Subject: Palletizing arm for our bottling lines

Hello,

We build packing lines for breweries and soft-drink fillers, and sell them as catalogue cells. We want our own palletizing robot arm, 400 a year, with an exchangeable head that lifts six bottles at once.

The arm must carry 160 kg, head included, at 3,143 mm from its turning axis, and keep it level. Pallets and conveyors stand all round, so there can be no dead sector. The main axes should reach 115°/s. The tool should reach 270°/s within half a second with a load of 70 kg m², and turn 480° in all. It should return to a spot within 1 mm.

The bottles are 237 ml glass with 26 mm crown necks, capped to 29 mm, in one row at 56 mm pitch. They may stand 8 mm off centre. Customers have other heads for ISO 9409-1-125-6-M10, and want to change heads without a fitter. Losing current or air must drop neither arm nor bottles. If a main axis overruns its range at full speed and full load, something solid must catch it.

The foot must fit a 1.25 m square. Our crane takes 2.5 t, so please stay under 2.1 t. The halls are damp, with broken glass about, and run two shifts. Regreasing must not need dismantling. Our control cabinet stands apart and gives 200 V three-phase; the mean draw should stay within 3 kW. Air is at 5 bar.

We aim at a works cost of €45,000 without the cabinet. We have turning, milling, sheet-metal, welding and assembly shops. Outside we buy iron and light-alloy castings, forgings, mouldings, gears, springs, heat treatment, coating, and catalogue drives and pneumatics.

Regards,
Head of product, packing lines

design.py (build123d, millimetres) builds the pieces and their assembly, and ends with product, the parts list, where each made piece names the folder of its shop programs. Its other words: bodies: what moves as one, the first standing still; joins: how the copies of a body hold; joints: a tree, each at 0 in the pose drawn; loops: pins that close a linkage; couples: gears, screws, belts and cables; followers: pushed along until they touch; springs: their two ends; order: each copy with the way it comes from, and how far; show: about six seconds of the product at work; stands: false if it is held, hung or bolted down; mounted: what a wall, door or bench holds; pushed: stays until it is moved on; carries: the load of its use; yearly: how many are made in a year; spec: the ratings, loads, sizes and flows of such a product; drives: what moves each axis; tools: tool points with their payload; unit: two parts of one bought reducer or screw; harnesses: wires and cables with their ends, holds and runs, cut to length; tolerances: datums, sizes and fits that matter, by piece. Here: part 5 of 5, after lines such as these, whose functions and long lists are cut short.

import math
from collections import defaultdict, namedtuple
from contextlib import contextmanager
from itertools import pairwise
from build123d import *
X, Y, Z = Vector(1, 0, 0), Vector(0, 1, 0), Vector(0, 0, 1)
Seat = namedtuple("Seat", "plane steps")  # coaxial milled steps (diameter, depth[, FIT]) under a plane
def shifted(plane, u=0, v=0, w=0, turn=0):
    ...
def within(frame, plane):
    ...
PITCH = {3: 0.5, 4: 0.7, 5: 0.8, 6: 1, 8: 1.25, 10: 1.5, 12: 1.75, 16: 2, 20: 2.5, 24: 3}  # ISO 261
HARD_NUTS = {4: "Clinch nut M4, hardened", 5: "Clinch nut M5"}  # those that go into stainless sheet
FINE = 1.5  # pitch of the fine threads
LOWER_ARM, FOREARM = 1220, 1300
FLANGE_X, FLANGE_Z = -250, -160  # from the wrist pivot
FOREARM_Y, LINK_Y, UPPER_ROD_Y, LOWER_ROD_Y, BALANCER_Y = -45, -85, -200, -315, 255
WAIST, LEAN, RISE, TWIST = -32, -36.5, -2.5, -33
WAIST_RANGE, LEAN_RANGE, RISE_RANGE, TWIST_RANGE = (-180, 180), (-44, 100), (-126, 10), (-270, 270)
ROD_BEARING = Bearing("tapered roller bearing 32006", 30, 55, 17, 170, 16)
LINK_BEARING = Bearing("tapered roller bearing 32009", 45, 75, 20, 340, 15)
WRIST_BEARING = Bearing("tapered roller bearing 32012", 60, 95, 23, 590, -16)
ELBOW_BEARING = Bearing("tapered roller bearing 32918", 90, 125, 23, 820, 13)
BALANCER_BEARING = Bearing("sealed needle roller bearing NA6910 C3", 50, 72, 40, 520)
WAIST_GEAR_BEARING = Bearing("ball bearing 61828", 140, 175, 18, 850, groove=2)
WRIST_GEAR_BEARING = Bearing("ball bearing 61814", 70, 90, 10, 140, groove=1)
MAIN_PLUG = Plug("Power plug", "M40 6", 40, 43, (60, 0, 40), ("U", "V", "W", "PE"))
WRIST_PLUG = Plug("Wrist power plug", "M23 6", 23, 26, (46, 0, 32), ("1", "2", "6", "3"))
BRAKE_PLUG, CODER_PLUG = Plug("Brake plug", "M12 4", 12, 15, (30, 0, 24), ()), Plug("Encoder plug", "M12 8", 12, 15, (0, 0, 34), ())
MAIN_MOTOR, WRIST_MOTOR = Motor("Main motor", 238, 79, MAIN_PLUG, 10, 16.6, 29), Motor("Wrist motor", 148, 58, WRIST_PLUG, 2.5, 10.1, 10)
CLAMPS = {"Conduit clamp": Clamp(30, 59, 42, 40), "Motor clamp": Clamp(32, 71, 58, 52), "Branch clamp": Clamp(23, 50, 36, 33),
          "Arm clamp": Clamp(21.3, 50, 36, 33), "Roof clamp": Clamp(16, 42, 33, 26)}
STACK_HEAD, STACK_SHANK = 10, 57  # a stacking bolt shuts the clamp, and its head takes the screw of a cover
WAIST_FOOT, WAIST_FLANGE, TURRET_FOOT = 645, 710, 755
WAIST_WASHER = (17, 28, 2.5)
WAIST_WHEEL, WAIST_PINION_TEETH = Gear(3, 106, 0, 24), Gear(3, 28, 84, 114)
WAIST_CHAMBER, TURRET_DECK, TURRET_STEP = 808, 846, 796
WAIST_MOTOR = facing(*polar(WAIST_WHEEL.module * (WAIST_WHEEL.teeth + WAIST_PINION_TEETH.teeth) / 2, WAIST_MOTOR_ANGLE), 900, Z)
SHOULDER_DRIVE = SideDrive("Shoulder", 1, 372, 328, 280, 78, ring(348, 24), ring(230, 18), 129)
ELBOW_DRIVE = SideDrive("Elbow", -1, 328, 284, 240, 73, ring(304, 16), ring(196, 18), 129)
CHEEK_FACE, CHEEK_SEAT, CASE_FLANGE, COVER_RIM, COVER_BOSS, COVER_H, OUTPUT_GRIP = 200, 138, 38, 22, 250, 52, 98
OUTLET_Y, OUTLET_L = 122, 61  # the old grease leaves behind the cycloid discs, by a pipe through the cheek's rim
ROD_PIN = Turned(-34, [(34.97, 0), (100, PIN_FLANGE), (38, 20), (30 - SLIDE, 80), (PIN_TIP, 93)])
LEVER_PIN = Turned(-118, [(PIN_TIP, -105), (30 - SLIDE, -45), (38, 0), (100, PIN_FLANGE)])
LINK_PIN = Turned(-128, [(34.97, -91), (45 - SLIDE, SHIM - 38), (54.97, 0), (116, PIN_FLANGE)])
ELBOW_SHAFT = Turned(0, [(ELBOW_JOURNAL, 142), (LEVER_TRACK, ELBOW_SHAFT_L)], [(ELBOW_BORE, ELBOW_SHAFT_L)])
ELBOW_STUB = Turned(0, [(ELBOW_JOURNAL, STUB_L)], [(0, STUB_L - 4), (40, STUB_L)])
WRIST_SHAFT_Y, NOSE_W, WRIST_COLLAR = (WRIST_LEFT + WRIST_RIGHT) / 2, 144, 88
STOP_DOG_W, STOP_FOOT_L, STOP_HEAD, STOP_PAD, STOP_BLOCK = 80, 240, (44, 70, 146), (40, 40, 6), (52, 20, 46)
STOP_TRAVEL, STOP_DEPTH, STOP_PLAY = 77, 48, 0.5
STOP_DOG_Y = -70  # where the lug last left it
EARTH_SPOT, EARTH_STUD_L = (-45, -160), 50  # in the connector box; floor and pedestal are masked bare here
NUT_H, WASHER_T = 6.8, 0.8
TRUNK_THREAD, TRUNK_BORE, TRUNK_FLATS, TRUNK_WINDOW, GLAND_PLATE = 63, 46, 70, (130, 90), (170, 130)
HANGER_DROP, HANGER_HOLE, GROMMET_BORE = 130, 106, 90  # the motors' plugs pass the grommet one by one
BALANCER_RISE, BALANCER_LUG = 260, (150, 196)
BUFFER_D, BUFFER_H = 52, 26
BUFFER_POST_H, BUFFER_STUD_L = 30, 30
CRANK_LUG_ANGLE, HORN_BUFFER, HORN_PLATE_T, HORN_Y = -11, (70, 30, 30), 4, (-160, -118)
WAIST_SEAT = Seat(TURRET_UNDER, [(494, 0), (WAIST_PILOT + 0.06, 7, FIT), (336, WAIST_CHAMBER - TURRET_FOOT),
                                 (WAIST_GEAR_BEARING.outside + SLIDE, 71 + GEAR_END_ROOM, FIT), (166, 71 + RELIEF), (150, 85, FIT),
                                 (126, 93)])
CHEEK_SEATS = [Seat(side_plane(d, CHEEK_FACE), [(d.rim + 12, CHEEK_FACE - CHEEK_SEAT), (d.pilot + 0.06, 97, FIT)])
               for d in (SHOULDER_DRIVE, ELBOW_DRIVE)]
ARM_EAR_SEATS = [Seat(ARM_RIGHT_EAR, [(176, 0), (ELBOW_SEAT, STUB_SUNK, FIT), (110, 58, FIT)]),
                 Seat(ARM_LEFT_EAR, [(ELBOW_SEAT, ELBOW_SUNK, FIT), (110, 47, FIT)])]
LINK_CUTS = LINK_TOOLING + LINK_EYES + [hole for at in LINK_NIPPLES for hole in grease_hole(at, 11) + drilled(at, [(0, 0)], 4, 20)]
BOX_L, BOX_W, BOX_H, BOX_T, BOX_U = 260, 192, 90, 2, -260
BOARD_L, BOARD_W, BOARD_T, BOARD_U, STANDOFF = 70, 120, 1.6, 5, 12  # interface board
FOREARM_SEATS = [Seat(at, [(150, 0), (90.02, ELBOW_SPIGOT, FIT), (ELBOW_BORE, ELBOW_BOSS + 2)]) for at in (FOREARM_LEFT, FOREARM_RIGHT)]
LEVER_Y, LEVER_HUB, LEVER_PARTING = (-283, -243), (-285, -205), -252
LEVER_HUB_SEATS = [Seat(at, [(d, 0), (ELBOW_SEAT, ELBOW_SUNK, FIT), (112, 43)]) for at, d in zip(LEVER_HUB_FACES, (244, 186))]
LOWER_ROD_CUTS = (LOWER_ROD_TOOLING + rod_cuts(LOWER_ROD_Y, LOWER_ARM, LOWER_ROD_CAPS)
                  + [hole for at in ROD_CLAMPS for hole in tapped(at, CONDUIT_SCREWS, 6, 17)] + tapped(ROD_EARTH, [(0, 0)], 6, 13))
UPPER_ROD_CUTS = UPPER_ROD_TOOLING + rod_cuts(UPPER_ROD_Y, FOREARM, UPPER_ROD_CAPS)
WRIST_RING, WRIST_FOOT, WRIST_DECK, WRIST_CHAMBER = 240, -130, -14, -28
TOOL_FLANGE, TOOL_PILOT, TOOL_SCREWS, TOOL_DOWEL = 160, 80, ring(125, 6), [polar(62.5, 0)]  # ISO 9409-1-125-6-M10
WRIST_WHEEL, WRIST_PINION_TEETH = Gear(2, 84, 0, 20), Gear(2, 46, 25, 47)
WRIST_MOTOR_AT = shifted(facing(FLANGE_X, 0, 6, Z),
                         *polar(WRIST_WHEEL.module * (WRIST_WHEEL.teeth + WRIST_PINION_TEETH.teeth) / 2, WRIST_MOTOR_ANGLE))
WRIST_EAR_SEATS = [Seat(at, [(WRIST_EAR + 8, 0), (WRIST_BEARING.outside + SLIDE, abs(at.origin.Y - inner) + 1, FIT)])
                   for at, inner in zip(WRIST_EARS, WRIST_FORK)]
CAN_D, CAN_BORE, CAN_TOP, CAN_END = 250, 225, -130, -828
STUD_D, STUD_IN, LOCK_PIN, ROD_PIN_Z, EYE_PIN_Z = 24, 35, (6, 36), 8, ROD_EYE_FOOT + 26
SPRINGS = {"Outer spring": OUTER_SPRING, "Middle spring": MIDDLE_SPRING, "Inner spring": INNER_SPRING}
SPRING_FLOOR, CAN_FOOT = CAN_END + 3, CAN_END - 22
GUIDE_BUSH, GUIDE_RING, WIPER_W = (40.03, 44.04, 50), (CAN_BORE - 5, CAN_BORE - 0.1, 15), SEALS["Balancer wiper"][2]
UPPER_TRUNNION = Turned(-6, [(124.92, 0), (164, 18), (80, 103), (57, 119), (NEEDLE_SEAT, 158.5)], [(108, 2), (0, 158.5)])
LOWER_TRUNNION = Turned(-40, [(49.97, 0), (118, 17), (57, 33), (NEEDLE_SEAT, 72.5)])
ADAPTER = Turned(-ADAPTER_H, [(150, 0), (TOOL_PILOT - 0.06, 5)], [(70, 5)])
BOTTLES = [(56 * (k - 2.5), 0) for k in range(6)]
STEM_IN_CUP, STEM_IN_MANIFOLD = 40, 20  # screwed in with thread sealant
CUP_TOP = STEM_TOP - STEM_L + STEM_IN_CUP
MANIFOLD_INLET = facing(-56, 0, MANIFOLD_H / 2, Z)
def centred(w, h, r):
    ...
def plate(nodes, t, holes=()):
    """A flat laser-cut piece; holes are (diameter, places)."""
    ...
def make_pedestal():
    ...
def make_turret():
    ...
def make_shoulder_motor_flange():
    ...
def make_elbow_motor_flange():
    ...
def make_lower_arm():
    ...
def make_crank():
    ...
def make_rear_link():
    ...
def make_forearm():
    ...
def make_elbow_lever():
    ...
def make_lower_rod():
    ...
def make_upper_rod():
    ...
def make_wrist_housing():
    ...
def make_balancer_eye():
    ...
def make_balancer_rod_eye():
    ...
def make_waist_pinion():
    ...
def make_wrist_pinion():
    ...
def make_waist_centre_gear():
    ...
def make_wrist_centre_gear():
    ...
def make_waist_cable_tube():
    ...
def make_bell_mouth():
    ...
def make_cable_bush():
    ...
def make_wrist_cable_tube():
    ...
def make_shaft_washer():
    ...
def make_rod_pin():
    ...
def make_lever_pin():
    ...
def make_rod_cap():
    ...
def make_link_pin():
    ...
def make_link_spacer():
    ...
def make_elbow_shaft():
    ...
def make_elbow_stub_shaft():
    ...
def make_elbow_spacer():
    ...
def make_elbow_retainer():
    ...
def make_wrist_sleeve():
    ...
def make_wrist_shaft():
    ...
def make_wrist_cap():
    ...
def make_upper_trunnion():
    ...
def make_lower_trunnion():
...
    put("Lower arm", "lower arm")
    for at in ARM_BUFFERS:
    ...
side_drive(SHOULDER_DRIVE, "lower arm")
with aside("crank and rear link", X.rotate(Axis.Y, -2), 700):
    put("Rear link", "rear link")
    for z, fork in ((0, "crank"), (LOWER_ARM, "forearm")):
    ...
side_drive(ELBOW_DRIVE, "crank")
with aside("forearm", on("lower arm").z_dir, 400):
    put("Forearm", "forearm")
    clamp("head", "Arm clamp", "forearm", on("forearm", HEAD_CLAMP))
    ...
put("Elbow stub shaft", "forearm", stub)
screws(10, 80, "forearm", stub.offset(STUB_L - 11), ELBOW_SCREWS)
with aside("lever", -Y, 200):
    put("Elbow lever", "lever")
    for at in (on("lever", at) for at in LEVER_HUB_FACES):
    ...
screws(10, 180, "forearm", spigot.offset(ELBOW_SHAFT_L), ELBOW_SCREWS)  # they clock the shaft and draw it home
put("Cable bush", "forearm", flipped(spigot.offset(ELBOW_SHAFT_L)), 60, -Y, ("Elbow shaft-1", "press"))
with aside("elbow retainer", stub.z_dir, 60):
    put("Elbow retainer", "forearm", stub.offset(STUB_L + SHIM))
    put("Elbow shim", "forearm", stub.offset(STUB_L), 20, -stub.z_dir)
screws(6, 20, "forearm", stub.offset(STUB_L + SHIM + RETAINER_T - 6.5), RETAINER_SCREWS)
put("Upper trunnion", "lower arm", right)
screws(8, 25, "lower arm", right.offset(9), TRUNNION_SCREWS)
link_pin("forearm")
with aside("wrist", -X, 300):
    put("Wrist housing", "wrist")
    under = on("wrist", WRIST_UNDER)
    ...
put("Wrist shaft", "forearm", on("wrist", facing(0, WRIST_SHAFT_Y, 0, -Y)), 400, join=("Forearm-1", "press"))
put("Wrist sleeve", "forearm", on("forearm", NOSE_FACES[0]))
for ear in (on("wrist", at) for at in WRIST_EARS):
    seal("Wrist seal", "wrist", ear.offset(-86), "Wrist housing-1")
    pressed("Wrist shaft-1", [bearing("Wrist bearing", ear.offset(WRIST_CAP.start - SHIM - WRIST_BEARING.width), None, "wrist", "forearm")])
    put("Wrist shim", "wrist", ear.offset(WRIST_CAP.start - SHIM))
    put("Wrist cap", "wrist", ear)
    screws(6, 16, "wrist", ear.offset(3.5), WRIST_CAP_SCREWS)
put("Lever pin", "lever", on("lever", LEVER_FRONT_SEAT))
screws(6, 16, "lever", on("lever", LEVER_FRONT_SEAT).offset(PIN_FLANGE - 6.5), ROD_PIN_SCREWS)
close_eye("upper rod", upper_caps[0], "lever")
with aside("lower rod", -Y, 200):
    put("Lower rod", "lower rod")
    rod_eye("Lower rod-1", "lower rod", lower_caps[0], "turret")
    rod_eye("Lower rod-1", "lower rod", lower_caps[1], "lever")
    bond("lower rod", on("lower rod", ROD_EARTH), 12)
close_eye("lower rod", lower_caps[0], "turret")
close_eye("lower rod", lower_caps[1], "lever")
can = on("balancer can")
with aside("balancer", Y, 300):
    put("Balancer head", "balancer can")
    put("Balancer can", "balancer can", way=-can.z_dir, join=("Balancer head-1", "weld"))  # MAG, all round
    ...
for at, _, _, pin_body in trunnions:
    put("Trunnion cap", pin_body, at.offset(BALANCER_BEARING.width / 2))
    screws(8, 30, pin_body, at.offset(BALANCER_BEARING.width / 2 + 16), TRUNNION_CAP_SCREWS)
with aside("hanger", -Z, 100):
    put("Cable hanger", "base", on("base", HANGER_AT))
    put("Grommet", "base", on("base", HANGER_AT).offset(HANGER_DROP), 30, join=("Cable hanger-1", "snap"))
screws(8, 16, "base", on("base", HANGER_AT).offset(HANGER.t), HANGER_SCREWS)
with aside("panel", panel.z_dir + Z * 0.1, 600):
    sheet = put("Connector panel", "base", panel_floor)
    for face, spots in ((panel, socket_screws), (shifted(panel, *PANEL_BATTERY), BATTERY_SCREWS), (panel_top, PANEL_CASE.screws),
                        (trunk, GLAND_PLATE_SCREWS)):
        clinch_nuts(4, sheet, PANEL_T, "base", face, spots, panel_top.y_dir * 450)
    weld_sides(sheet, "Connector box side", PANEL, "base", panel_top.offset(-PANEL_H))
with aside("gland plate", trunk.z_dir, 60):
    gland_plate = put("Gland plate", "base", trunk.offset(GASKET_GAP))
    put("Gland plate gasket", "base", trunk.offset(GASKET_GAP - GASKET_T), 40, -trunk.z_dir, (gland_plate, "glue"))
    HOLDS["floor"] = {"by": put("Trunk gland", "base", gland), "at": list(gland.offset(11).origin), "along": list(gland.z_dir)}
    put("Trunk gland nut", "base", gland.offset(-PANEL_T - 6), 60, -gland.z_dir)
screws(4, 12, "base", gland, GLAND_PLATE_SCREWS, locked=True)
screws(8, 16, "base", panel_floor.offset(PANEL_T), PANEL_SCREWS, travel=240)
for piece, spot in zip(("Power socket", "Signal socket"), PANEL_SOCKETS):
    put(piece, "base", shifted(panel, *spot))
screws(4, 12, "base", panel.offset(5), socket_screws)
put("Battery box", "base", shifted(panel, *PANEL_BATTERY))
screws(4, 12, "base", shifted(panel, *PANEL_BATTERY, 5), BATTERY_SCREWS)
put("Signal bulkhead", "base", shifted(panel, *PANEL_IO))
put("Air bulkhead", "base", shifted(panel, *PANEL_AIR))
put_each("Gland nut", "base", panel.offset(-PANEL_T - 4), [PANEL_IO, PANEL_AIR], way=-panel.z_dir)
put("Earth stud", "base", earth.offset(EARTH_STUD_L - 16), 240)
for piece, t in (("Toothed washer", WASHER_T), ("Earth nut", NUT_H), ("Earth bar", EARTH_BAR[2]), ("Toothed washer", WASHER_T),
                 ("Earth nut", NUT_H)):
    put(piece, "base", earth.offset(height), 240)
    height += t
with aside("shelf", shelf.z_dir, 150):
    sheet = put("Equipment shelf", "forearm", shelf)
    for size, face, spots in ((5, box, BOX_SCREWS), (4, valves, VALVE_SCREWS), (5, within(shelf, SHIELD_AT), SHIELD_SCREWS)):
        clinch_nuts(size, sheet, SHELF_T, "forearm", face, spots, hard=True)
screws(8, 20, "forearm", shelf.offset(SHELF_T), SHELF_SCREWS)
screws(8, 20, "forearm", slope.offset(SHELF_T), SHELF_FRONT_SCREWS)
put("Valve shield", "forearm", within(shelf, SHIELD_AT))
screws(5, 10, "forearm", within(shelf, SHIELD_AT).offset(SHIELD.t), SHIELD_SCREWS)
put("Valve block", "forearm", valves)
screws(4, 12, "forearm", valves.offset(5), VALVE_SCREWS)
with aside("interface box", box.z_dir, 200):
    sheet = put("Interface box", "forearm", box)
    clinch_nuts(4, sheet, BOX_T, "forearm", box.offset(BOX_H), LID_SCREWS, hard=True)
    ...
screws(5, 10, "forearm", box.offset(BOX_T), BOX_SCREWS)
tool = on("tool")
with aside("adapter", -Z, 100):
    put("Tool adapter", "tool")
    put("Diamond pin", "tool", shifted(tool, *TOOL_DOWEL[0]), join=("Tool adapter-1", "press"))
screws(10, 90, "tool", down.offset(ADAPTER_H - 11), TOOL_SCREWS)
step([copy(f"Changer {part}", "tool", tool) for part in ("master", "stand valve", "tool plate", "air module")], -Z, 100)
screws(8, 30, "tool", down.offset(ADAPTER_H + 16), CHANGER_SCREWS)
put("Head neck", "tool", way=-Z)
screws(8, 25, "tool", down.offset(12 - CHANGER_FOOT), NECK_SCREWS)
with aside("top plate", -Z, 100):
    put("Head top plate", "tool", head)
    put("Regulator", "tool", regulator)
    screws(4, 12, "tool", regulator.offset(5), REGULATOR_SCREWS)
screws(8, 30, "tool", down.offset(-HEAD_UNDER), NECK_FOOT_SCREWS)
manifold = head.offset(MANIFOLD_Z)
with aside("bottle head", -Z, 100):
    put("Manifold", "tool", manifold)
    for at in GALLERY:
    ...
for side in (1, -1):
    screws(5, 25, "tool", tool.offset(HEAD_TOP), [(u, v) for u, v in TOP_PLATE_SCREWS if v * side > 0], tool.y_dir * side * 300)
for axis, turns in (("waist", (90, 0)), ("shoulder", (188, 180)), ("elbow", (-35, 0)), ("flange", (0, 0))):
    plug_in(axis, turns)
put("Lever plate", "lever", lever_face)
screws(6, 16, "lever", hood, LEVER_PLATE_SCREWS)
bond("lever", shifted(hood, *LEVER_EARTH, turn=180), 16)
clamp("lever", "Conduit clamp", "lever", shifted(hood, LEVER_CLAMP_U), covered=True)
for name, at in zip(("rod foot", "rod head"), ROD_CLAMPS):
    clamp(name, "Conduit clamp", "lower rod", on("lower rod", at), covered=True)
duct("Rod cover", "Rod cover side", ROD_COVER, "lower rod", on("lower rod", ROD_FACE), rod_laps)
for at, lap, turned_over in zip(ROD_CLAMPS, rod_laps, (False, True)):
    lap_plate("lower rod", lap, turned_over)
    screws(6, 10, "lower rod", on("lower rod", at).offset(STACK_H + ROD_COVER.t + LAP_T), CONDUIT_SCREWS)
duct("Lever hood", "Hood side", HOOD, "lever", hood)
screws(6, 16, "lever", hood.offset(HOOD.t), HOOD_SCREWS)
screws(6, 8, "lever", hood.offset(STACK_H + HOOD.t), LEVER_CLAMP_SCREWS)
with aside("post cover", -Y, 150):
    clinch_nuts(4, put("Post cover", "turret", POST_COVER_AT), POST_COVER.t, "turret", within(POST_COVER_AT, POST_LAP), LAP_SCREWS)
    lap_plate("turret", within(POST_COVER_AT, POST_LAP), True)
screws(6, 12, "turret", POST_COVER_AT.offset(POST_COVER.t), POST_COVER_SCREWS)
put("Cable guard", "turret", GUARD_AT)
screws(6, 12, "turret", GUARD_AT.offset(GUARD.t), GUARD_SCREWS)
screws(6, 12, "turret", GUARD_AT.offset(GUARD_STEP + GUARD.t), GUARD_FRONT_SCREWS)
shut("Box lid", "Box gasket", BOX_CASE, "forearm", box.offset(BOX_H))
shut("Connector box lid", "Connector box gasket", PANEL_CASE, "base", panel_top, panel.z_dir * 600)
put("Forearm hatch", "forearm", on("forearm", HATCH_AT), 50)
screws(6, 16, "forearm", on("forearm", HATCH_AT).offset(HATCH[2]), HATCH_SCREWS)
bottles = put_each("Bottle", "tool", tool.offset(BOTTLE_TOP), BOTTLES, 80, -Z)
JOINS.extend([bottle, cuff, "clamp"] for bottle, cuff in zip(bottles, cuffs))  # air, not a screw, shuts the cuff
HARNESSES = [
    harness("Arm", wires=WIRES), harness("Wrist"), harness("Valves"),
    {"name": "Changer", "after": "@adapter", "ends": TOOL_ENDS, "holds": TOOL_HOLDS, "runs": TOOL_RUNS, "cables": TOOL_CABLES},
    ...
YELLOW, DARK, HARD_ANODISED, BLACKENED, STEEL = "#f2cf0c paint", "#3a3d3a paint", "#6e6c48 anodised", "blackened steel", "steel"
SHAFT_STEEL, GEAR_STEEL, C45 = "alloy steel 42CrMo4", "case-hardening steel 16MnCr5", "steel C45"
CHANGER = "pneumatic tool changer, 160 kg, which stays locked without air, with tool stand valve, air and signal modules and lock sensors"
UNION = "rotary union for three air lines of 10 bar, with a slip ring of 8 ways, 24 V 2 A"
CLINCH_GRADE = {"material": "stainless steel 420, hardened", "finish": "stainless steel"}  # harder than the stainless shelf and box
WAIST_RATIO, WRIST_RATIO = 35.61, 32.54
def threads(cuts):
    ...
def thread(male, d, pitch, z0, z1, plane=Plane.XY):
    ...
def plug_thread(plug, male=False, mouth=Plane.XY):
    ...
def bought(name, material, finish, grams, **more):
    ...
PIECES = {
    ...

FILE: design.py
    "Guide ring": bought("split piston guide ring ISO 10766 220x225x15, PTFE with bronze", "PTFE", "#6b5236 plastic", 80),
    "Waist washer": bought("hardened washer ISO 7092 {}x{}x{}, 300 HV".format(*WAIST_WASHER), STEEL, BLACKENED, 8),
    "Stacking bolt": bought("stacking bolt DIN 3015 M6", STEEL, "zinc steel", 18,
                            threads=thread(True, 6, 1, 20 - STACK_SHANK, -STACK_SHANK) + thread(False, 6, 1, STACK_HEAD, 2)),
    "Buffer stud": {"bought": f"ROD M10x{BUFFER_STUD_L}"},
    "Diamond pin": bought("diamond locating pin 10x28, hardened and ground", STEEL, STEEL, 14),
    "Key": bought("parallel key DIN 6885 A 10x8x36", C45, STEEL, 21),
    "Lock nut": bought("self-locking shaft nut KM6 M30x1.5", STEEL, STEEL, 45, threads=thread(False, 30, FINE, 0, 7)),
    "Buffer": bought("polyurethane buffer 52x26, 90 Shore A, with M10 stud", "TPU", "black rubber", 110,
                     threads=thread(True, 10, PITCH[10], 0, -14)),
    "Horn buffer": bought("polyurethane buffer block {}x{}x{}, 90 Shore A, bonded to a steel plate".format(*HORN_BUFFER), "TPU",
                          "black rubber", 120),
    "Stop pad": bought("polyurethane buffer pad {}x{}x{}, 90 Shore A".format(*STOP_PAD), "TPU", "black rubber", 12),
    "Grease pipe": bought("grease port extension M10x1", STEEL, "zinc steel", 55,
                          threads=thread(True, 10, 1, 0, -7) + thread(False, 10, 1, OUTLET_L, OUTLET_L - 10)),
    "Grease nipple": bought("grease nipple DIN 71412 M10x1", STEEL, "zinc steel", 8, threads=thread(True, 10, 1, 0, -6)),
    "Grease plug": bought("sealing plug DIN 906 M10x1", STEEL, "zinc steel", 4, threads=thread(True, 10, 1, 0, -8)),
    "Sealing plug": bought("sealing plug DIN 906 M16x1.5", "brass", "brass", 10, threads=thread(True, 16, FINE, 0, -8)),
    "Air fitting": bought("push-in fitting M10x1 for hose 8", "brass", "nickel", 14, threads=thread(True, 10, 1, 0, -5)),
    **{name: bought(f"split cable clamp DIN 3015, bore {size.bore}", "PP", "#e0c010 plastic", 35) for name, size in CLAMPS.items()},
    "Arm plug": bought("ribbed blanking plug for a hole of 100", "rubber EPDM", "black rubber", 40),
    "Grommet": bought(f"cable grommet {GROMMET_BORE} for a hole of {HANGER_HOLE}", "rubber CR", "black rubber", 45),
    "Power plug": bought("M40 power plug, 6 pins 70 A, screened, angled", "zinc", "#1b1b1d paint", 380, threads=plug_thread(MAIN_PLUG)),
    "Wrist power plug": bought("M23 power plug, 6 pins 28 A, screened, angled", "zinc", "#1b1b1d paint", 120,
                               threads=plug_thread(WRIST_PLUG)),
    "Brake plug": bought("M12 plug, 4 pins, angled", "PA6", "black plastic", 25, threads=plug_thread(BRAKE_PLUG)),
    "Encoder plug": bought("M12 plug, 8 pins, screened", "PA6", "black plastic", 25, threads=plug_thread(CODER_PLUG)),
    "Power socket": bought("heavy-duty panel socket 24B, rear-fit insert with 16 pins 40 A, 8 pins 16 A, earth and screen clamp, 500 V",
                           "aluminium A380", "grey paint", 380),
    "Signal socket": bought("heavy-duty panel socket 24B, rear-fit insert with 46 pins 16 A", "aluminium A380", "grey paint", 320),
    "Battery box": bought("battery box with four D cells and a 0.5 A fuse, 6 V, for the encoders", "ABS", "black plastic", 750),
    "Signal bulkhead": bought("M12 bulkhead socket, 8 pins, for the 24 V supply and signals", "brass", "nickel", 35,
                              threads=thread(True, 16, FINE, 0, -12)),
    "Air bulkhead": bought("push-in bulkhead union for hose 8", "brass", "nickel", 35, threads=thread(True, 16, FINE, 0, -12)),
    "Cable gland": bought("cable gland M16x1.5", "PA6", "grey plastic", 10, threads=thread(True, 16, FINE, 0, -12)),
    "Gland nut": bought("gland lock nut M16x1.5", "brass", "nickel", 5, threads=thread(False, 16, FINE, 0, 4)),
    "Trunk gland": bought("barrier cable gland M63x1.5, whose potting resin seals and grips each cable", "brass", "nickel", 650,
                          threads=thread(True, TRUNK_THREAD, FINE, 0, -14)),
    "Trunk gland nut": bought("gland lock nut M63x1.5", "brass", "nickel", 55, threads=thread(False, TRUNK_THREAD, FINE, 0, 6)),
    "Earth bar": bought("earth terminal bar, 5 ways for 16 mm2", "brass", "brass", 150),
    "Standoff": {"bought": f"STANDOFF M3x{BOX_T + STANDOFF}", **CLINCH_GRADE},
    "Clinch nut M4": {"bought": "CLINCH M4"},
    **{name: {"bought": f"CLINCH M{size}", **CLINCH_GRADE} for size, name in HARD_NUTS.items()},
    "Earth stud": {"bought": f"ROD M8x{EARTH_STUD_L}"}, "Earth nut": {"bought": "ISO4032 M8"},
    "Toothed washer": bought("toothed lock washer DIN 6798 A 8.4", "spring steel", "zinc steel", 1),
    "Valve block": bought("valve block with inlet non-return valve and three solenoid valves, 24 V 1 W: lock and grip normally open, "
                          "release normally closed", "aluminium", "#2c2e30 paint", 800),
    "Rotary union stator": bought(UNION, "aluminium", "#1b1b1d paint", 600),
    "Rotary union rotor": bought(UNION, "aluminium", "aluminium", 550),
    "Changer stand valve": bought(CHANGER, "aluminium", "#1b1b1d paint", 80),
    "Regulator": bought("air regulator with back flow and pressure switch, 24 V, set to 1.5 bar", "aluminium", "aluminium", 300),
    "Changer master": bought(CHANGER, "aluminium", "#1b1b1d paint", 2600),
    "Changer tool plate": bought(CHANGER, "aluminium", "#c8681c paint", 1200, threads=threads(CHANGER_THREADS)),
    "Changer air module": bought(CHANGER, "aluminium", "#1b1b1d paint", 400),
    "Cuff": bought("bottle gripper insert for crown necks: rubber cuff in a perforated sleeve, 1 to 2 bar", "rubber NBR", "black rubber",
                   18),
    "Bottle": bought("glass bottle 237 ml", "glass", "clear", 290, prop=True),
}


def seats_in_line(cuts, position):
    """The fitting bores of opposed seats: IT6 about their size as drawn, IT7 over 100, each in a zone about the common axis."""
    bores = [(cut.plane, d, (above[1] + depth) / 2) for cut in cuts if isinstance(cut, Seat)
             for above, (d, depth, *fit) in pairwise([(0, 0), *cut.steps]) if fit]
    face, d, depth = bores[0]
    return {"general": "ISO 2768-mK", "datums": [list(face.from_local_coords(at)) for at in ((d / 2 + 4, 0, 0), (d / 2, 0, -depth))],
            "features": [{"at": list(at.offset(-depth).origin), "d": d, "size": "JS7" if d > 100 else "JS6", "position": position}
                         for at, d, depth in bores]}


def sliding_seat(shape, k):
    """A journal on which bearing rings slide, ground to IT5."""
    d, z = shape.outside[k]
    return {"general": "ISO 2768-mK", "features": [{"at": [d / 2, 0, z - 10], "size": "js5", "ra": 0.4}]}


# Seats close together are bored in one clamping, those in two ears or cheeks from plugs in the first.
TOLERANCES = {
    **{name: seats_in_line([cut for cut in cuts if isinstance(cut, Seat)][::2], 0.15)  # one bore right through each eye
       for name, cuts in (("Rear link", LINK_CUTS), ("Lower rod", LOWER_ROD_CUTS), ("Upper rod", UPPER_ROD_CUTS))},
    "Elbow lever": seats_in_line(LEVER_HUB_SEATS, 0.03),
    "Lower arm": seats_in_line(ARM_EAR_SEATS, 0.08), "Forearm": seats_in_line(FOREARM_SEATS, 0.08),
    "Wrist housing": seats_in_line(WRIST_EAR_SEATS, 0.08), "Turret": seats_in_line([WAIST_SEAT, *CHEEK_SEATS], 0.1),
    "Rod pin": sliding_seat(ROD_PIN, 3), "Lever pin": sliding_seat(LEVER_PIN, 1), "Link pin": sliding_seat(LINK_PIN, 1),
    "Elbow shaft": sliding_seat(ELBOW_SHAFT, 0), "Elbow stub shaft": sliding_seat(ELBOW_STUB, 0),
    "Upper trunnion": sliding_seat(UPPER_TRUNNION, 4), "Lower trunnion": sliding_seat(LOWER_TRUNNION, 3),
    "Tool adapter": {"general": "ISO 2768-mK", "datums": [[50, 0, 0], [ADAPTER.outside[-1][0] / 2, 0, 2]],
                     "features": [{"at": [*TOOL_DOWEL[0], -7], "d": 10, "size": "H7", "position": 0.04}]}}


def hinge(name, fixed, moving, at, axis=Y, **more):
    return {"name": name, "type": "hinge", "on": fixed, "moves": moving, "at": list(at), "axis": list(axis), **more}


def about(limits, drawn):
    return [limit - drawn for limit in limits]


def drive(axis, rated, peak, speed):
    return {"joint": axis, "by": MOTORS[axis][1][:2], "rated": rated, "peak": peak, "speed": speed, "brake": True}


def pose(waist, lean, rise, twist, seconds):
    return {"move": {"waist": waist - WAIST, "shoulder": lean - LEAN, "elbow": rise - RISE, "flange": twist - TWIST}, "seconds": seconds}


if __name__ == "__main__":

    def copies(name, piece):
        return [place * piece for place in PLACES[name]]

    assembly = Compound(children=[
        *copies("Pedestal", make_pedestal()),  # Pedestal
        *copies("Stop cover", make_stop_cover()),  # Stop cover
        *copies("Crush tube", make_crush_tube()),  # Crush tube
        *copies("Stop dog", make_stop_dog()),  # Stop dog
        *copies("Stop block", make_stop_block()),  # Stop block
        *copies("Turret", make_turret()),  # Turret
        *copies("Waist centre gear", make_waist_centre_gear()),  # Waist centre gear
        *copies("Waist cable tube", make_waist_cable_tube()),  # Waist cable tube
        *copies("Bell mouth", make_bell_mouth()),  # Bell mouth
        *copies("Waist pinion", make_waist_pinion()),  # Waist pinion
        *copies("Shaft washer", make_shaft_washer()),  # Shaft washer
        *copies("Buffer post", make_buffer_post()),  # Buffer post
        *copies("Rod pin", make_rod_pin()),  # Rod pin
        *copies("Lower trunnion", make_lower_trunnion()),  # Lower trunnion
        *copies("Lower arm", make_lower_arm()),  # Lower arm
        *copies("Shoulder motor flange", make_shoulder_motor_flange()),  # Shoulder motor flange
        *copies("Rear link", make_rear_link()),  # Rear link
        *copies("Link spacer", make_link_spacer()),  # Link spacer
        *copies("Crank", make_crank()),  # Crank
        *copies("Link pin", make_link_pin()),  # Link pin
        *copies("Elbow motor flange", make_elbow_motor_flange()),  # Elbow motor flange
        *copies("Forearm", make_forearm()),  # Forearm
        *copies("Elbow stub shaft", make_elbow_stub_shaft()),  # Elbow stub shaft
        *copies("Elbow retainer", make_elbow_retainer()),  # Elbow retainer
        *copies("Nose guard", make_nose_guard()),  # Nose guard
        *copies("Upper trunnion", make_upper_trunnion()),  # Upper trunnion
        *copies("Wrist housing", make_wrist_housing()),  # Wrist housing
        *copies("Wrist centre gear", make_wrist_centre_gear()),  # Wrist centre gear
        *copies("Wrist cable tube", make_wrist_cable_tube()),  # Wrist cable tube
        *copies("Wrist guard", make_wrist_guard()),  # Wrist guard
        *copies("Wrist pinion", make_wrist_pinion()),  # Wrist pinion
        *copies("Wrist shaft", make_wrist_shaft()),  # Wrist shaft
        *copies("Wrist sleeve", make_wrist_sleeve()),  # Wrist sleeve
        *copies("Wrist cap", make_wrist_cap()),  # Wrist cap
        *copies("Upper rod", make_upper_rod()),  # Upper rod
        *copies("Rod cap", make_rod_cap()),  # Rod cap
        *copies("Elbow spacer", make_elbow_spacer()),  # Elbow spacer
        *copies("Elbow lever", make_elbow_lever()),  # Elbow lever
        *copies("Elbow shaft", make_elbow_shaft()),  # Elbow shaft
        *copies("Cable bush", make_cable_bush()),  # Cable bush
        *copies("Lever pin", make_lever_pin()),  # Lever pin
        *copies("Lower rod", make_lower_rod()),  # Lower rod
        *copies("Balancer head", make_balancer_head()),  # Balancer head
        *copies("Balancer can", make_balancer_can()),  # Balancer can
        *copies("Balancer eye", make_balancer_eye()),  # Balancer eye
        *copies("Balancer rod eye", make_balancer_rod_eye()),  # Balancer rod eye
        *copies("Balancer rod", make_balancer_rod()),  # Balancer rod
        *copies("Spring plate", make_spring_plate()),  # Spring plate
        *copies("Outer spring", make_outer_spring()),  # Outer spring
        *copies("Middle spring", make_middle_spring()),  # Middle spring
        *copies("Inner spring", make_inner_spring()),  # Inner spring
        *copies("Balancer cover", make_balancer_cover()),  # Balancer cover
        *copies("Spring guide", make_spring_guide()),  # Spring guide
        *copies("Trunnion cap", make_trunnion_cap()),  # Trunnion cap
        *copies("Cable hanger", make_cable_hanger()),  # Cable hanger
        *copies("Connector panel", make_connector_panel()),  # Connector panel
        *copies("Connector box side", make_connector_box_side()),  # Connector box side
        *copies("Connector box lid", make_connector_box_lid()),  # Connector box lid
        *copies("Connector box gasket", make_connector_box_gasket()),  # Connector box gasket
        *copies("Gland plate", make_gland_plate()),  # Gland plate
        *copies("Gland plate gasket", make_gland_plate_gasket()),  # Gland plate gasket
        *copies("Equipment shelf", make_equipment_shelf()),  # Equipment shelf
        *copies("Valve shield", make_valve_shield()),  # Valve shield
        *copies("Interface box", make_interface_box()),  # Interface box
        *copies("Interface board", make_board()),  # Interface board
        *copies("Tool adapter", make_tool_adapter()),  # Tool adapter
        *copies("Head neck", make_head_neck()),  # Head neck
        *copies("Head top plate", make_head_top_plate()),  # Head top plate
        *copies("Manifold", make_manifold()),  # Manifold
        *copies("Head side plate", make_head_side_plate()),  # Head side plate
        *copies("Stem guide", make_stem_guide()),  # Stem guide
        *copies("Head end plate", make_head_end_plate()),  # Head end plate
        *copies("Head tie rod", make_head_tie_rod()),  # Head tie rod
        *copies("Stem", make_stem()),  # Stem
        *copies("Cup", make_cup()),  # Cup
        *copies("Centring bell", make_centring_bell()),  # Centring bell
        *copies("Lever plate", make_lever_plate()),  # Lever plate
        *copies("Rod cover", make_rod_cover()),  # Rod cover
        *copies("Rod cover side", make_rod_cover_side()),  # Rod cover side
        *copies("Lap plate", make_lap_plate()),  # Lap plate
        *copies("Lever hood", make_lever_hood()),  # Lever hood
        *copies("Hood side", make_hood_side()),  # Hood side
        *copies("Post cover", make_post_cover()),  # Post cover
        *copies("Cable guard", make_cable_guard()),  # Cable guard
        *copies("Box lid", make_box_lid()),  # Box lid
        *copies("Box gasket", make_box_gasket()),  # Box gasket
        *copies("Interface box side", make_interface_box_side()),  # Interface box side
        *copies("Forearm hatch", make_forearm_hatch()),  # Forearm hatch
        *copies("Stop pad", plate(centred(*STOP_PAD[:2], 3), STOP_PAD[2])),  # Stop pad
        *copies("Waist washer", sleeve(*WAIST_WASHER[:2], 0, WAIST_WASHER[2])),  # Waist washer
        *copies("Waist tube seal", make_seal("Waist tube seal")),  # Waist tube seal
        *copies("Waist gear bearing outer ring", make_bearing_ring(WAIST_GEAR_BEARING, inner=False)),  # Waist gear bearing outer ring
        *copies("Waist gear bearing inner ring", make_bearing_ring(WAIST_GEAR_BEARING, inner=True)),  # Waist gear bearing inner ring
        *copies("Waist reducer case", make_waist_reducer_case()),  # Waist reducer case
        *copies("Waist reducer carrier", make_waist_reducer_carrier()),  # Waist reducer carrier

        *copies("Waist reducer input", make_waist_reducer_input()),  # Waist reducer input
        *copies("Waist O-ring", make_o_ring("Waist O-ring")),  # Waist O-ring
        *copies("Tube O-ring", make_o_ring("Tube O-ring")),  # Tube O-ring
        *copies("Main motor stator", make_motor_stator(MAIN_MOTOR)),  # Main motor stator
        *copies("Main motor rotor", make_motor_rotor(MAIN_MOTOR)),  # Main motor rotor
        *copies("Main motor encoder", make_encoder()),  # Main motor encoder
        *copies("Main motor brake", sleeve(31, 140, 0, 44)),  # Main motor brake
        *copies("Key", make_key()),  # Key
        *copies("Motor O-ring", make_o_ring("Motor O-ring")),  # Motor O-ring
        *copies("Grease nipple", make_grease_nipple()),  # Grease nipple
        *copies("Grease plug", make_socket_plug(10, 8)),  # Grease plug
        *copies("Grease pipe", make_grease_pipe()),  # Grease pipe
        *copies("Buffer", make_buffer(BUFFER_D, BUFFER_H, 10, 14)),  # Buffer
        *copies("Horn buffer", make_horn_buffer()),  # Horn buffer
        *copies("Buffer stud", sleeve(0, 10, -BUFFER_STUD_L, 0)),  # Buffer stud
        *copies("Motor clamp", make_clamp("Motor clamp")),  # Motor clamp
        *copies("Arm clamp", make_clamp("Arm clamp")),  # Arm clamp
        *copies("Conduit clamp", make_clamp("Conduit clamp")),  # Conduit clamp
        *copies("Stacking bolt", make_stacking_bolt()),  # Stacking bolt
        *copies("Arm plug", make_arm_plug()),  # Arm plug
        *copies("Elbow seal", make_seal("Elbow seal")),  # Elbow seal
        *copies("Lever seal", make_seal("Lever seal")),  # Lever seal
        *copies("Elbow bearing outer ring", make_bearing_ring(ELBOW_BEARING, inner=False)),  # Elbow bearing outer ring
        *copies("Elbow bearing inner ring", make_bearing_ring(ELBOW_BEARING, inner=True)),  # Elbow bearing inner ring
        *copies("Shoulder reducer case", make_side_reducer_case(SHOULDER_DRIVE)),  # Shoulder reducer case
        *copies("Shoulder reducer carrier", make_side_reducer_carrier(SHOULDER_DRIVE)),  # Shoulder reducer carrier
        *copies("Shoulder O-ring", make_o_ring("Shoulder O-ring")),  # Shoulder O-ring
        *copies("Main motor end cover", make_motor_end_cover()),  # Main motor end cover
        *copies("Shoulder reducer input", make_input_gear()),  # Shoulder reducer input
        *copies("Link bearing outer ring", make_bearing_ring(LINK_BEARING, inner=False)),  # Link bearing outer ring
        *copies("Link bearing inner ring", make_bearing_ring(LINK_BEARING, inner=True)),  # Link bearing inner ring
        *copies("Link shim", make_shim("Link shim")),  # Link shim
        *copies("Link ring", make_retaining_ring("Link ring")),  # Link ring
        *copies("Link seal", make_seal("Link seal")),  # Link seal
        *copies("Elbow reducer case", make_side_reducer_case(ELBOW_DRIVE)),  # Elbow reducer case
        *copies("Elbow reducer carrier", make_side_reducer_carrier(ELBOW_DRIVE)),  # Elbow reducer carrier
        *copies("Elbow O-ring", make_o_ring("Elbow O-ring")),  # Elbow O-ring
        *copies("Elbow reducer input", make_input_gear()),  # Elbow reducer input
        *copies("Branch clamp", make_clamp("Branch clamp")),  # Branch clamp
        *copies("Roof clamp", make_clamp("Roof clamp")),  # Roof clamp
        *copies("Elbow shim", make_shim("Elbow shim")),  # Elbow shim
        *copies("Wrist tube seal", make_seal("Wrist tube seal")),  # Wrist tube seal
        *copies("Wrist gear bearing outer ring", make_bearing_ring(WRIST_GEAR_BEARING, inner=False)),  # Wrist gear bearing outer ring
        *copies("Wrist gear bearing inner ring", make_bearing_ring(WRIST_GEAR_BEARING, inner=True)),  # Wrist gear bearing inner ring
        *copies("Wrist reducer case", make_wrist_reducer_case()),  # Wrist reducer case
        *copies("Wrist reducer flange", make_wrist_reducer_flange()),  # Wrist reducer flange
        *copies("Wrist reducer input", make_wrist_reducer_input()),  # Wrist reducer input
        *copies("Wrist O-ring", make_o_ring("Wrist O-ring")),  # Wrist O-ring
        *copies("Wrist motor stator", make_motor_stator(WRIST_MOTOR)),  # Wrist motor stator
        *copies("Wrist motor rotor", make_motor_rotor(WRIST_MOTOR)),  # Wrist motor rotor
        *copies("Wrist motor encoder", make_encoder()),  # Wrist motor encoder
        *copies("Wrist motor brake", sleeve(31, 140, 0, 44)),  # Wrist motor brake
        *copies("Rotary union stator", make_union_stator()),  # Rotary union stator
        *copies("Rotary union rotor", make_union_rotor()),  # Rotary union rotor
        *copies("Wrist seal", make_seal("Wrist seal")),  # Wrist seal
        *copies("Wrist bearing outer ring", make_bearing_ring(WRIST_BEARING, inner=False)),  # Wrist bearing outer ring
        *copies("Wrist bearing inner ring", make_bearing_ring(WRIST_BEARING, inner=True)),  # Wrist bearing inner ring
        *copies("Wrist shim", make_shim("Wrist shim")),  # Wrist shim
        *copies("Rod bearing outer ring", make_bearing_ring(ROD_BEARING, inner=False)),  # Rod bearing outer ring
        *copies("Rod bearing inner ring", make_bearing_ring(ROD_BEARING, inner=True)),  # Rod bearing inner ring
        *copies("Rod seal", make_seal("Rod seal")),  # Rod seal
        *copies("Rod ring", make_retaining_ring("Rod ring")),  # Rod ring
        *copies("Lock nut", make_lock_nut()),  # Lock nut
        *copies("Sealing plug", make_socket_plug(16, 8)),  # Sealing plug
        *copies("Stud", make_stud()),  # Stud
        *copies("Lock pin", sleeve(0, LOCK_PIN[0], 0, LOCK_PIN[1])),  # Lock pin
        *copies("Guide bush", sleeve(*GUIDE_BUSH[:2], 0, GUIDE_BUSH[2])),  # Guide bush
        *copies("Guide ring", make_guide_ring()),  # Guide ring
        *copies("Balancer wiper", make_seal("Balancer wiper")),  # Balancer wiper
        *copies("Balancer bearing outer ring", make_bearing_ring(BALANCER_BEARING, inner=False)),  # Balancer bearing outer ring
        *copies("Balancer bearing inner ring", make_bearing_ring(BALANCER_BEARING, inner=True)),  # Balancer bearing inner ring
        *copies("Grommet", make_grommet()),  # Grommet
        *copies("Trunk gland", make_trunk_gland()),  # Trunk gland
        *copies("Trunk gland nut", make_nut(TRUNK_FLATS, TRUNK_THREAD, 6)),  # Trunk gland nut
        *copies("Power socket", make_panel_socket()),  # Power socket
        *copies("Signal socket", make_panel_socket()),  # Signal socket
        *copies("Battery box", make_battery_box()),  # Battery box
        *copies("Signal bulkhead", make_bulkhead(0)),  # Signal bulkhead
        *copies("Air bulkhead", make_bulkhead(6)),  # Air bulkhead
        *copies("Gland nut", make_nut(20, 16, 4)),  # Gland nut
        *copies("Earth stud", sleeve(0, 8, -EARTH_STUD_L, 0)),  # Earth stud
        *copies("Earth nut", make_nut(13, 8, NUT_H)),  # Earth nut
        *copies("Earth bar", make_earth_bar()),  # Earth bar
        *copies("Toothed washer", sleeve(8.4, 15, 0, WASHER_T)),  # Toothed washer
        *copies("Valve block", make_valve_block()),  # Valve block
        *copies("Standoff", make_standoff()),  # Standoff
        *copies("Cable gland", make_bulkhead(7.4)),  # Cable gland
        *copies("Diamond pin", make_diamond_pin()),  # Diamond pin
        *copies("Changer master", make_changer_master()),  # Changer master
        *copies("Changer stand valve", make_changer_stand_valve()),  # Changer stand valve
        *copies("Changer tool plate", make_changer_tool_plate()),  # Changer tool plate
        *copies("Changer air module", make_changer_air_module()),  # Changer air module
        *copies("Regulator", make_regulator()),  # Regulator
        *copies("Air fitting", make_air_fitting()),  # Air fitting
        *copies("Cuff", make_cuff()),  # Cuff
        *copies("Power plug", make_plug(MAIN_PLUG)),  # Power plug
        *copies("Wrist power plug", make_plug(WRIST_PLUG)),  # Wrist power plug
        *copies("Brake plug", make_plug(BRAKE_PLUG)),  # Brake plug
        *copies("Encoder plug", make_plug(CODER_PLUG)),  # Encoder plug
        *copies("Bottle", make_bottle()),  # Bottle
        *copies("Clinch nut M4", make_clinch_nut(4)),  # Clinch nut M4
        *copies("Clinch nut M4, hardened", make_clinch_nut(4)),  # Clinch nut M4, hardened
        *copies("Clinch nut M5", make_clinch_nut(5)),  # Clinch nut M5
        *copies("Screw M3x6, thread lock", make_screw(3, 6)),  # Screw M3x6, thread lock
        *copies("Screw M4x8, thread lock", make_screw(4, 8)),  # Screw M4x8, thread lock
        *copies("Screw M4x12", make_screw(4, 12)),  # Screw M4x12
        *copies("Screw M4x12, thread lock", make_screw(4, 12)),  # Screw M4x12, thread lock
        *copies("Screw M5x10, thread lock", make_screw(5, 10)),  # Screw M5x10, thread lock
        *copies("Screw M5x12, thread lock", make_screw(5, 12)),  # Screw M5x12, thread lock
        *copies("Screw M5x25, thread lock", make_screw(5, 25)),  # Screw M5x25, thread lock
        *copies("Screw M5x50, thread lock", make_screw(5, 50)),  # Screw M5x50, thread lock
        *copies("Screw M6x8, thread lock", make_screw(6, 8)),  # Screw M6x8, thread lock
        *copies("Screw M6x10, thread lock", make_screw(6, 10)),  # Screw M6x10, thread lock
        *copies("Screw M6x12, thread lock", make_screw(6, 12)),  # Screw M6x12, thread lock
        *copies("Screw M6x16", make_screw(6, 16)),  # Screw M6x16
        *copies("Screw M6x16, thread lock", make_screw(6, 16)),  # Screw M6x16, thread lock
        *copies("Screw M6x20, thread lock", make_screw(6, 20)),  # Screw M6x20, thread lock
        *copies("Screw M6x25, thread lock", make_screw(6, 25)),  # Screw M6x25, thread lock
        *copies("Screw M6x35, thread lock", make_screw(6, 35)),  # Screw M6x35, thread lock
        *copies("Screw M6x45, thread lock", make_screw(6, 45)),  # Screw M6x45, thread lock
        *copies("Screw M6x50, thread lock", make_screw(6, 50)),  # Screw M6x50, thread lock
        *copies("Screw M6x55, thread lock", make_screw(6, 55)),  # Screw M6x55, thread lock
        *copies("Screw M6x70, thread lock", make_screw(6, 70)),  # Screw M6x70, thread lock
        *copies("Screw M8x16", make_screw(8, 16)),  # Screw M8x16
        *copies("Screw M8x20, thread lock", make_screw(8, 20)),  # Screw M8x20, thread lock
        *copies("Screw M8x25, thread lock", make_screw(8, 25)),  # Screw M8x25, thread lock
        *copies("Screw M8x30, thread lock", make_screw(8, 30)),  # Screw M8x30, thread lock
        *copies("Screw M8x80, thread lock", make_screw(8, 80)),  # Screw M8x80, thread lock
        *copies("Screw M10x80, thread lock", make_screw(10, 80)),  # Screw M10x80, thread lock
        *copies("Screw M10x90, thread lock", make_screw(10, 90)),  # Screw M10x90, thread lock
        *copies("Screw M10x180, thread lock", make_screw(10, 180)),  # Screw M10x180, thread lock
        *copies("Screw M12x35, thread lock", make_screw(12, 35)),  # Screw M12x35, thread lock
        *copies("Screw M12x65, thread lock", make_screw(12, 65)),  # Screw M12x65, thread lock
        *copies("Screw M12x70, thread lock", make_screw(12, 70)),  # Screw M12x70, thread lock
        *copies("Screw M12x80, thread lock", make_screw(12, 80)),  # Screw M12x80, thread lock
        *copies("Screw M16x40, thread lock", make_screw(16, 40)),  # Screw M16x40, thread lock
        *copies("Screw M16x70, thread lock", make_screw(16, 70)),  # Screw M16x70, thread lock
        *copies("Screw M16x130, thread lock", make_screw(16, 130)),  # Screw M16x130, thread lock
        *copies("Screw M20x50, thread lock", make_screw(20, 50)),  # Screw M20x50, thread lock
    ])

product = {
    "name": "Four-axis palletizing robot arm with bottle head",
    "yearly": 400,
    "pieces": PIECES,
    "bodies": dict(BODIES),
    "joins": JOINS,
    "joints": [
        hinge("waist", "base", "turret", Z * WAIST_FLANGE, Z, range=about(WAIST_RANGE, WAIST)),
        # The controller also keeps the arms between 18 and 167 degrees apart; "after" names one pose where each range is free
        hinge("shoulder", "turret", "lower arm", SHOULDER + Y * CHEEK_SEAT, -Y, range=about(LEAN_RANGE, LEAN), after={"elbow": -26 - RISE}),
        hinge("elbow", "turret", "crank", SHOULDER - Y * CHEEK_SEAT, range=about(RISE_RANGE, RISE), after={"shoulder": 65 - LEAN}),
        hinge("forearm pivot", "lower arm", "forearm", ELBOW + Y * FOREARM_Y),
        hinge("crank pin", "crank", "rear link", SHOULDER + CRANK_END + Y * LINK_Y),
        hinge("lever pivot", "forearm", "lever", ELBOW + Y * LEVER_PARTING),
        hinge("post pin", "turret", "lower rod", SHOULDER + POST_ARM + Y * LOWER_ROD_Y),
        hinge("lever pin", "lever", "upper rod", ELBOW + APEX_ARM + Y * UPPER_ROD_Y),
        hinge("wrist pivot", "forearm", "wrist", WRIST + Y * WRIST_SHAFT_Y),
        hinge("flange", "wrist", "tool", tool.origin + Z * 40, Z, range=about(TWIST_RANGE, TWIST)),
        hinge("balancer pivot", "lower arm", "balancer can", BALANCER_TOP),
        {"name": "balancer stroke", "type": "slide", "on": "balancer can", "moves": "balancer rod", "at": list(can.offset(CAN_END).origin),
         "axis": list(-BALANCER_UP),
         "range": about((LOWER_ARM - BALANCER_RISE - 1, 1293), BALANCER_L)},  # the shoulder's range sets it
        {"name": "stop dog", "type": "slide", "on": "base", "moves": "stop dog", "axis": list(stop.y_dir),
         "at": list(shifted(stop, 0, STOP_DOG_Y, -STOP_DEPTH / 2).origin), "range": about((-STOP_TRAVEL, STOP_TRAVEL), STOP_DOG_Y)},
        hinge("waist gear", "turret", "waist gear", Z * WAIST_CHAMBER, Z),
        hinge("waist rotor", "turret", "waist rotor", WAIST_MOTOR.origin, Z),
        hinge("shoulder rotor", "turret", "shoulder rotor", SHOULDER + Y * (CHEEK_SEAT + CASE_FLANGE + COVER_H), -Y),
        hinge("elbow rotor", "turret", "elbow rotor", SHOULDER - Y * (CHEEK_SEAT + CASE_FLANGE + COVER_H)),
        hinge("wrist gear", "wrist", "wrist gear", WRIST + Vector(FLANGE_X, 0, WRIST_CHAMBER), Z),
        hinge("flange rotor", "wrist", "flange rotor", on("wrist", WRIST_MOTOR_AT).origin, Z)],
    "loops": [
        {"between": ["rear link", "forearm"], "at": list(ELBOW + CRANK_END + Y * LINK_Y), "axis": list(Y)},
        {"between": ["lower rod", "lever"], "at": list(ELBOW + POST_ARM + Y * LOWER_ROD_Y), "axis": list(Y)},
        {"between": ["upper rod", "wrist"], "at": list(WRIST + APEX_ARM + Y * UPPER_ROD_Y), "axis": list(Y)},
        {"between": ["balancer rod", "turret"], "at": list(BALANCER_FOOT), "axis": list(Y)}],
    "couples": [
        {"follows": "waist gear", "drive": "waist", "ratio": -WAIST_RATIO, "between": ["Waist reducer input-1", "Waist reducer carrier-1"],
         "unit": True},
        {"follows": "waist rotor", "drive": "waist gear", "ratio": -WAIST_WHEEL.teeth / WAIST_PINION_TEETH.teeth,
         "between": ["Waist pinion-1", "Waist centre gear-1"]},
        {"follows": "shoulder rotor", "drive": "shoulder", "ratio": SHOULDER_DRIVE.ratio,
         "between": ["Shoulder reducer input-1", "Shoulder reducer carrier-1"], "unit": True},
        {"follows": "elbow rotor", "drive": "elbow", "ratio": ELBOW_DRIVE.ratio,
         "between": ["Elbow reducer input-1", "Elbow reducer carrier-1"], "unit": True},
        {"follows": "wrist gear", "drive": "flange", "ratio": WRIST_RATIO, "between": ["Wrist reducer input-1", "Wrist reducer flange-1"],
         "unit": True},
        {"follows": "flange rotor", "drive": "wrist gear", "ratio": -WRIST_WHEEL.teeth / WRIST_PINION_TEETH.teeth,
         "between": ["Wrist pinion-1", "Wrist centre gear-1"]}],
    "followers": [{"joint": "stop dog", "between": ["Stop dog-1", "Turret-1"], "pushed": True}],
    "springs": [{"copy": f"{name}-1", "from": ["balancer can", list(can.offset(SPRING_FLOOR + spring.seat).origin)],
                 "to": ["balancer rod", list(piston.offset(spring.seat).origin)]} for name, spring in SPRINGS.items()],
    # Of the 6300 N m that weight and payload put on the shoulder, the balancer leaves 2400 at most to its drive and brake.
    # Rated torques are what is held without end, at most 32 N m at a main motor with 80% in the gears; top speeds last under a second.
    "drives": [drive("waist", 3130, 7840, 130), drive("shoulder", 3300, 9500, 130), drive("elbow", 3130, 7840, 135),
               drive("flange", 490, 1220, 300)],
    "tools": [{"on": "Wrist reducer flange-1", "at": list(tool.origin), "payload_kg": 160}],
    "tolerances": TOLERANCES,
    "harnesses": HARNESSES,
    "order": ORDER[0],
    "show": [pose(WAIST, 5, -28, TWIST, 1.2), pose(WAIST, 0, -5, TWIST, 0.8), pose(60, 20, -5, 90, 1.4), pose(60, 45, -18, 90, 1),
             pose(60, 10, 0, 90, 0.8), pose(WAIST, LEAN, RISE, TWIST, 1.4)],
    "stands": False,
    "mounted": ["Pedestal-1"],
    "carries": [{"on": ["Wrist reducer flange-1"], "newtons": 1570}],
    "spec": {"grams": 1845000,
             "volts": 200, "watts": 3000, "mates": [["Wrist reducer flange-1", "PCD 125"]],  # three phases, mean draw
             "flows": [{"of": "air", "bar": 1.5, "in": list(within(manifold, MANIFOLD_INLET).offset(14).origin),
                        "out": list(shifted(tool, *BOTTLES[-1], CUP_TOP - STEM_IN_CUP - 20).origin), "bore": 5}]},
}
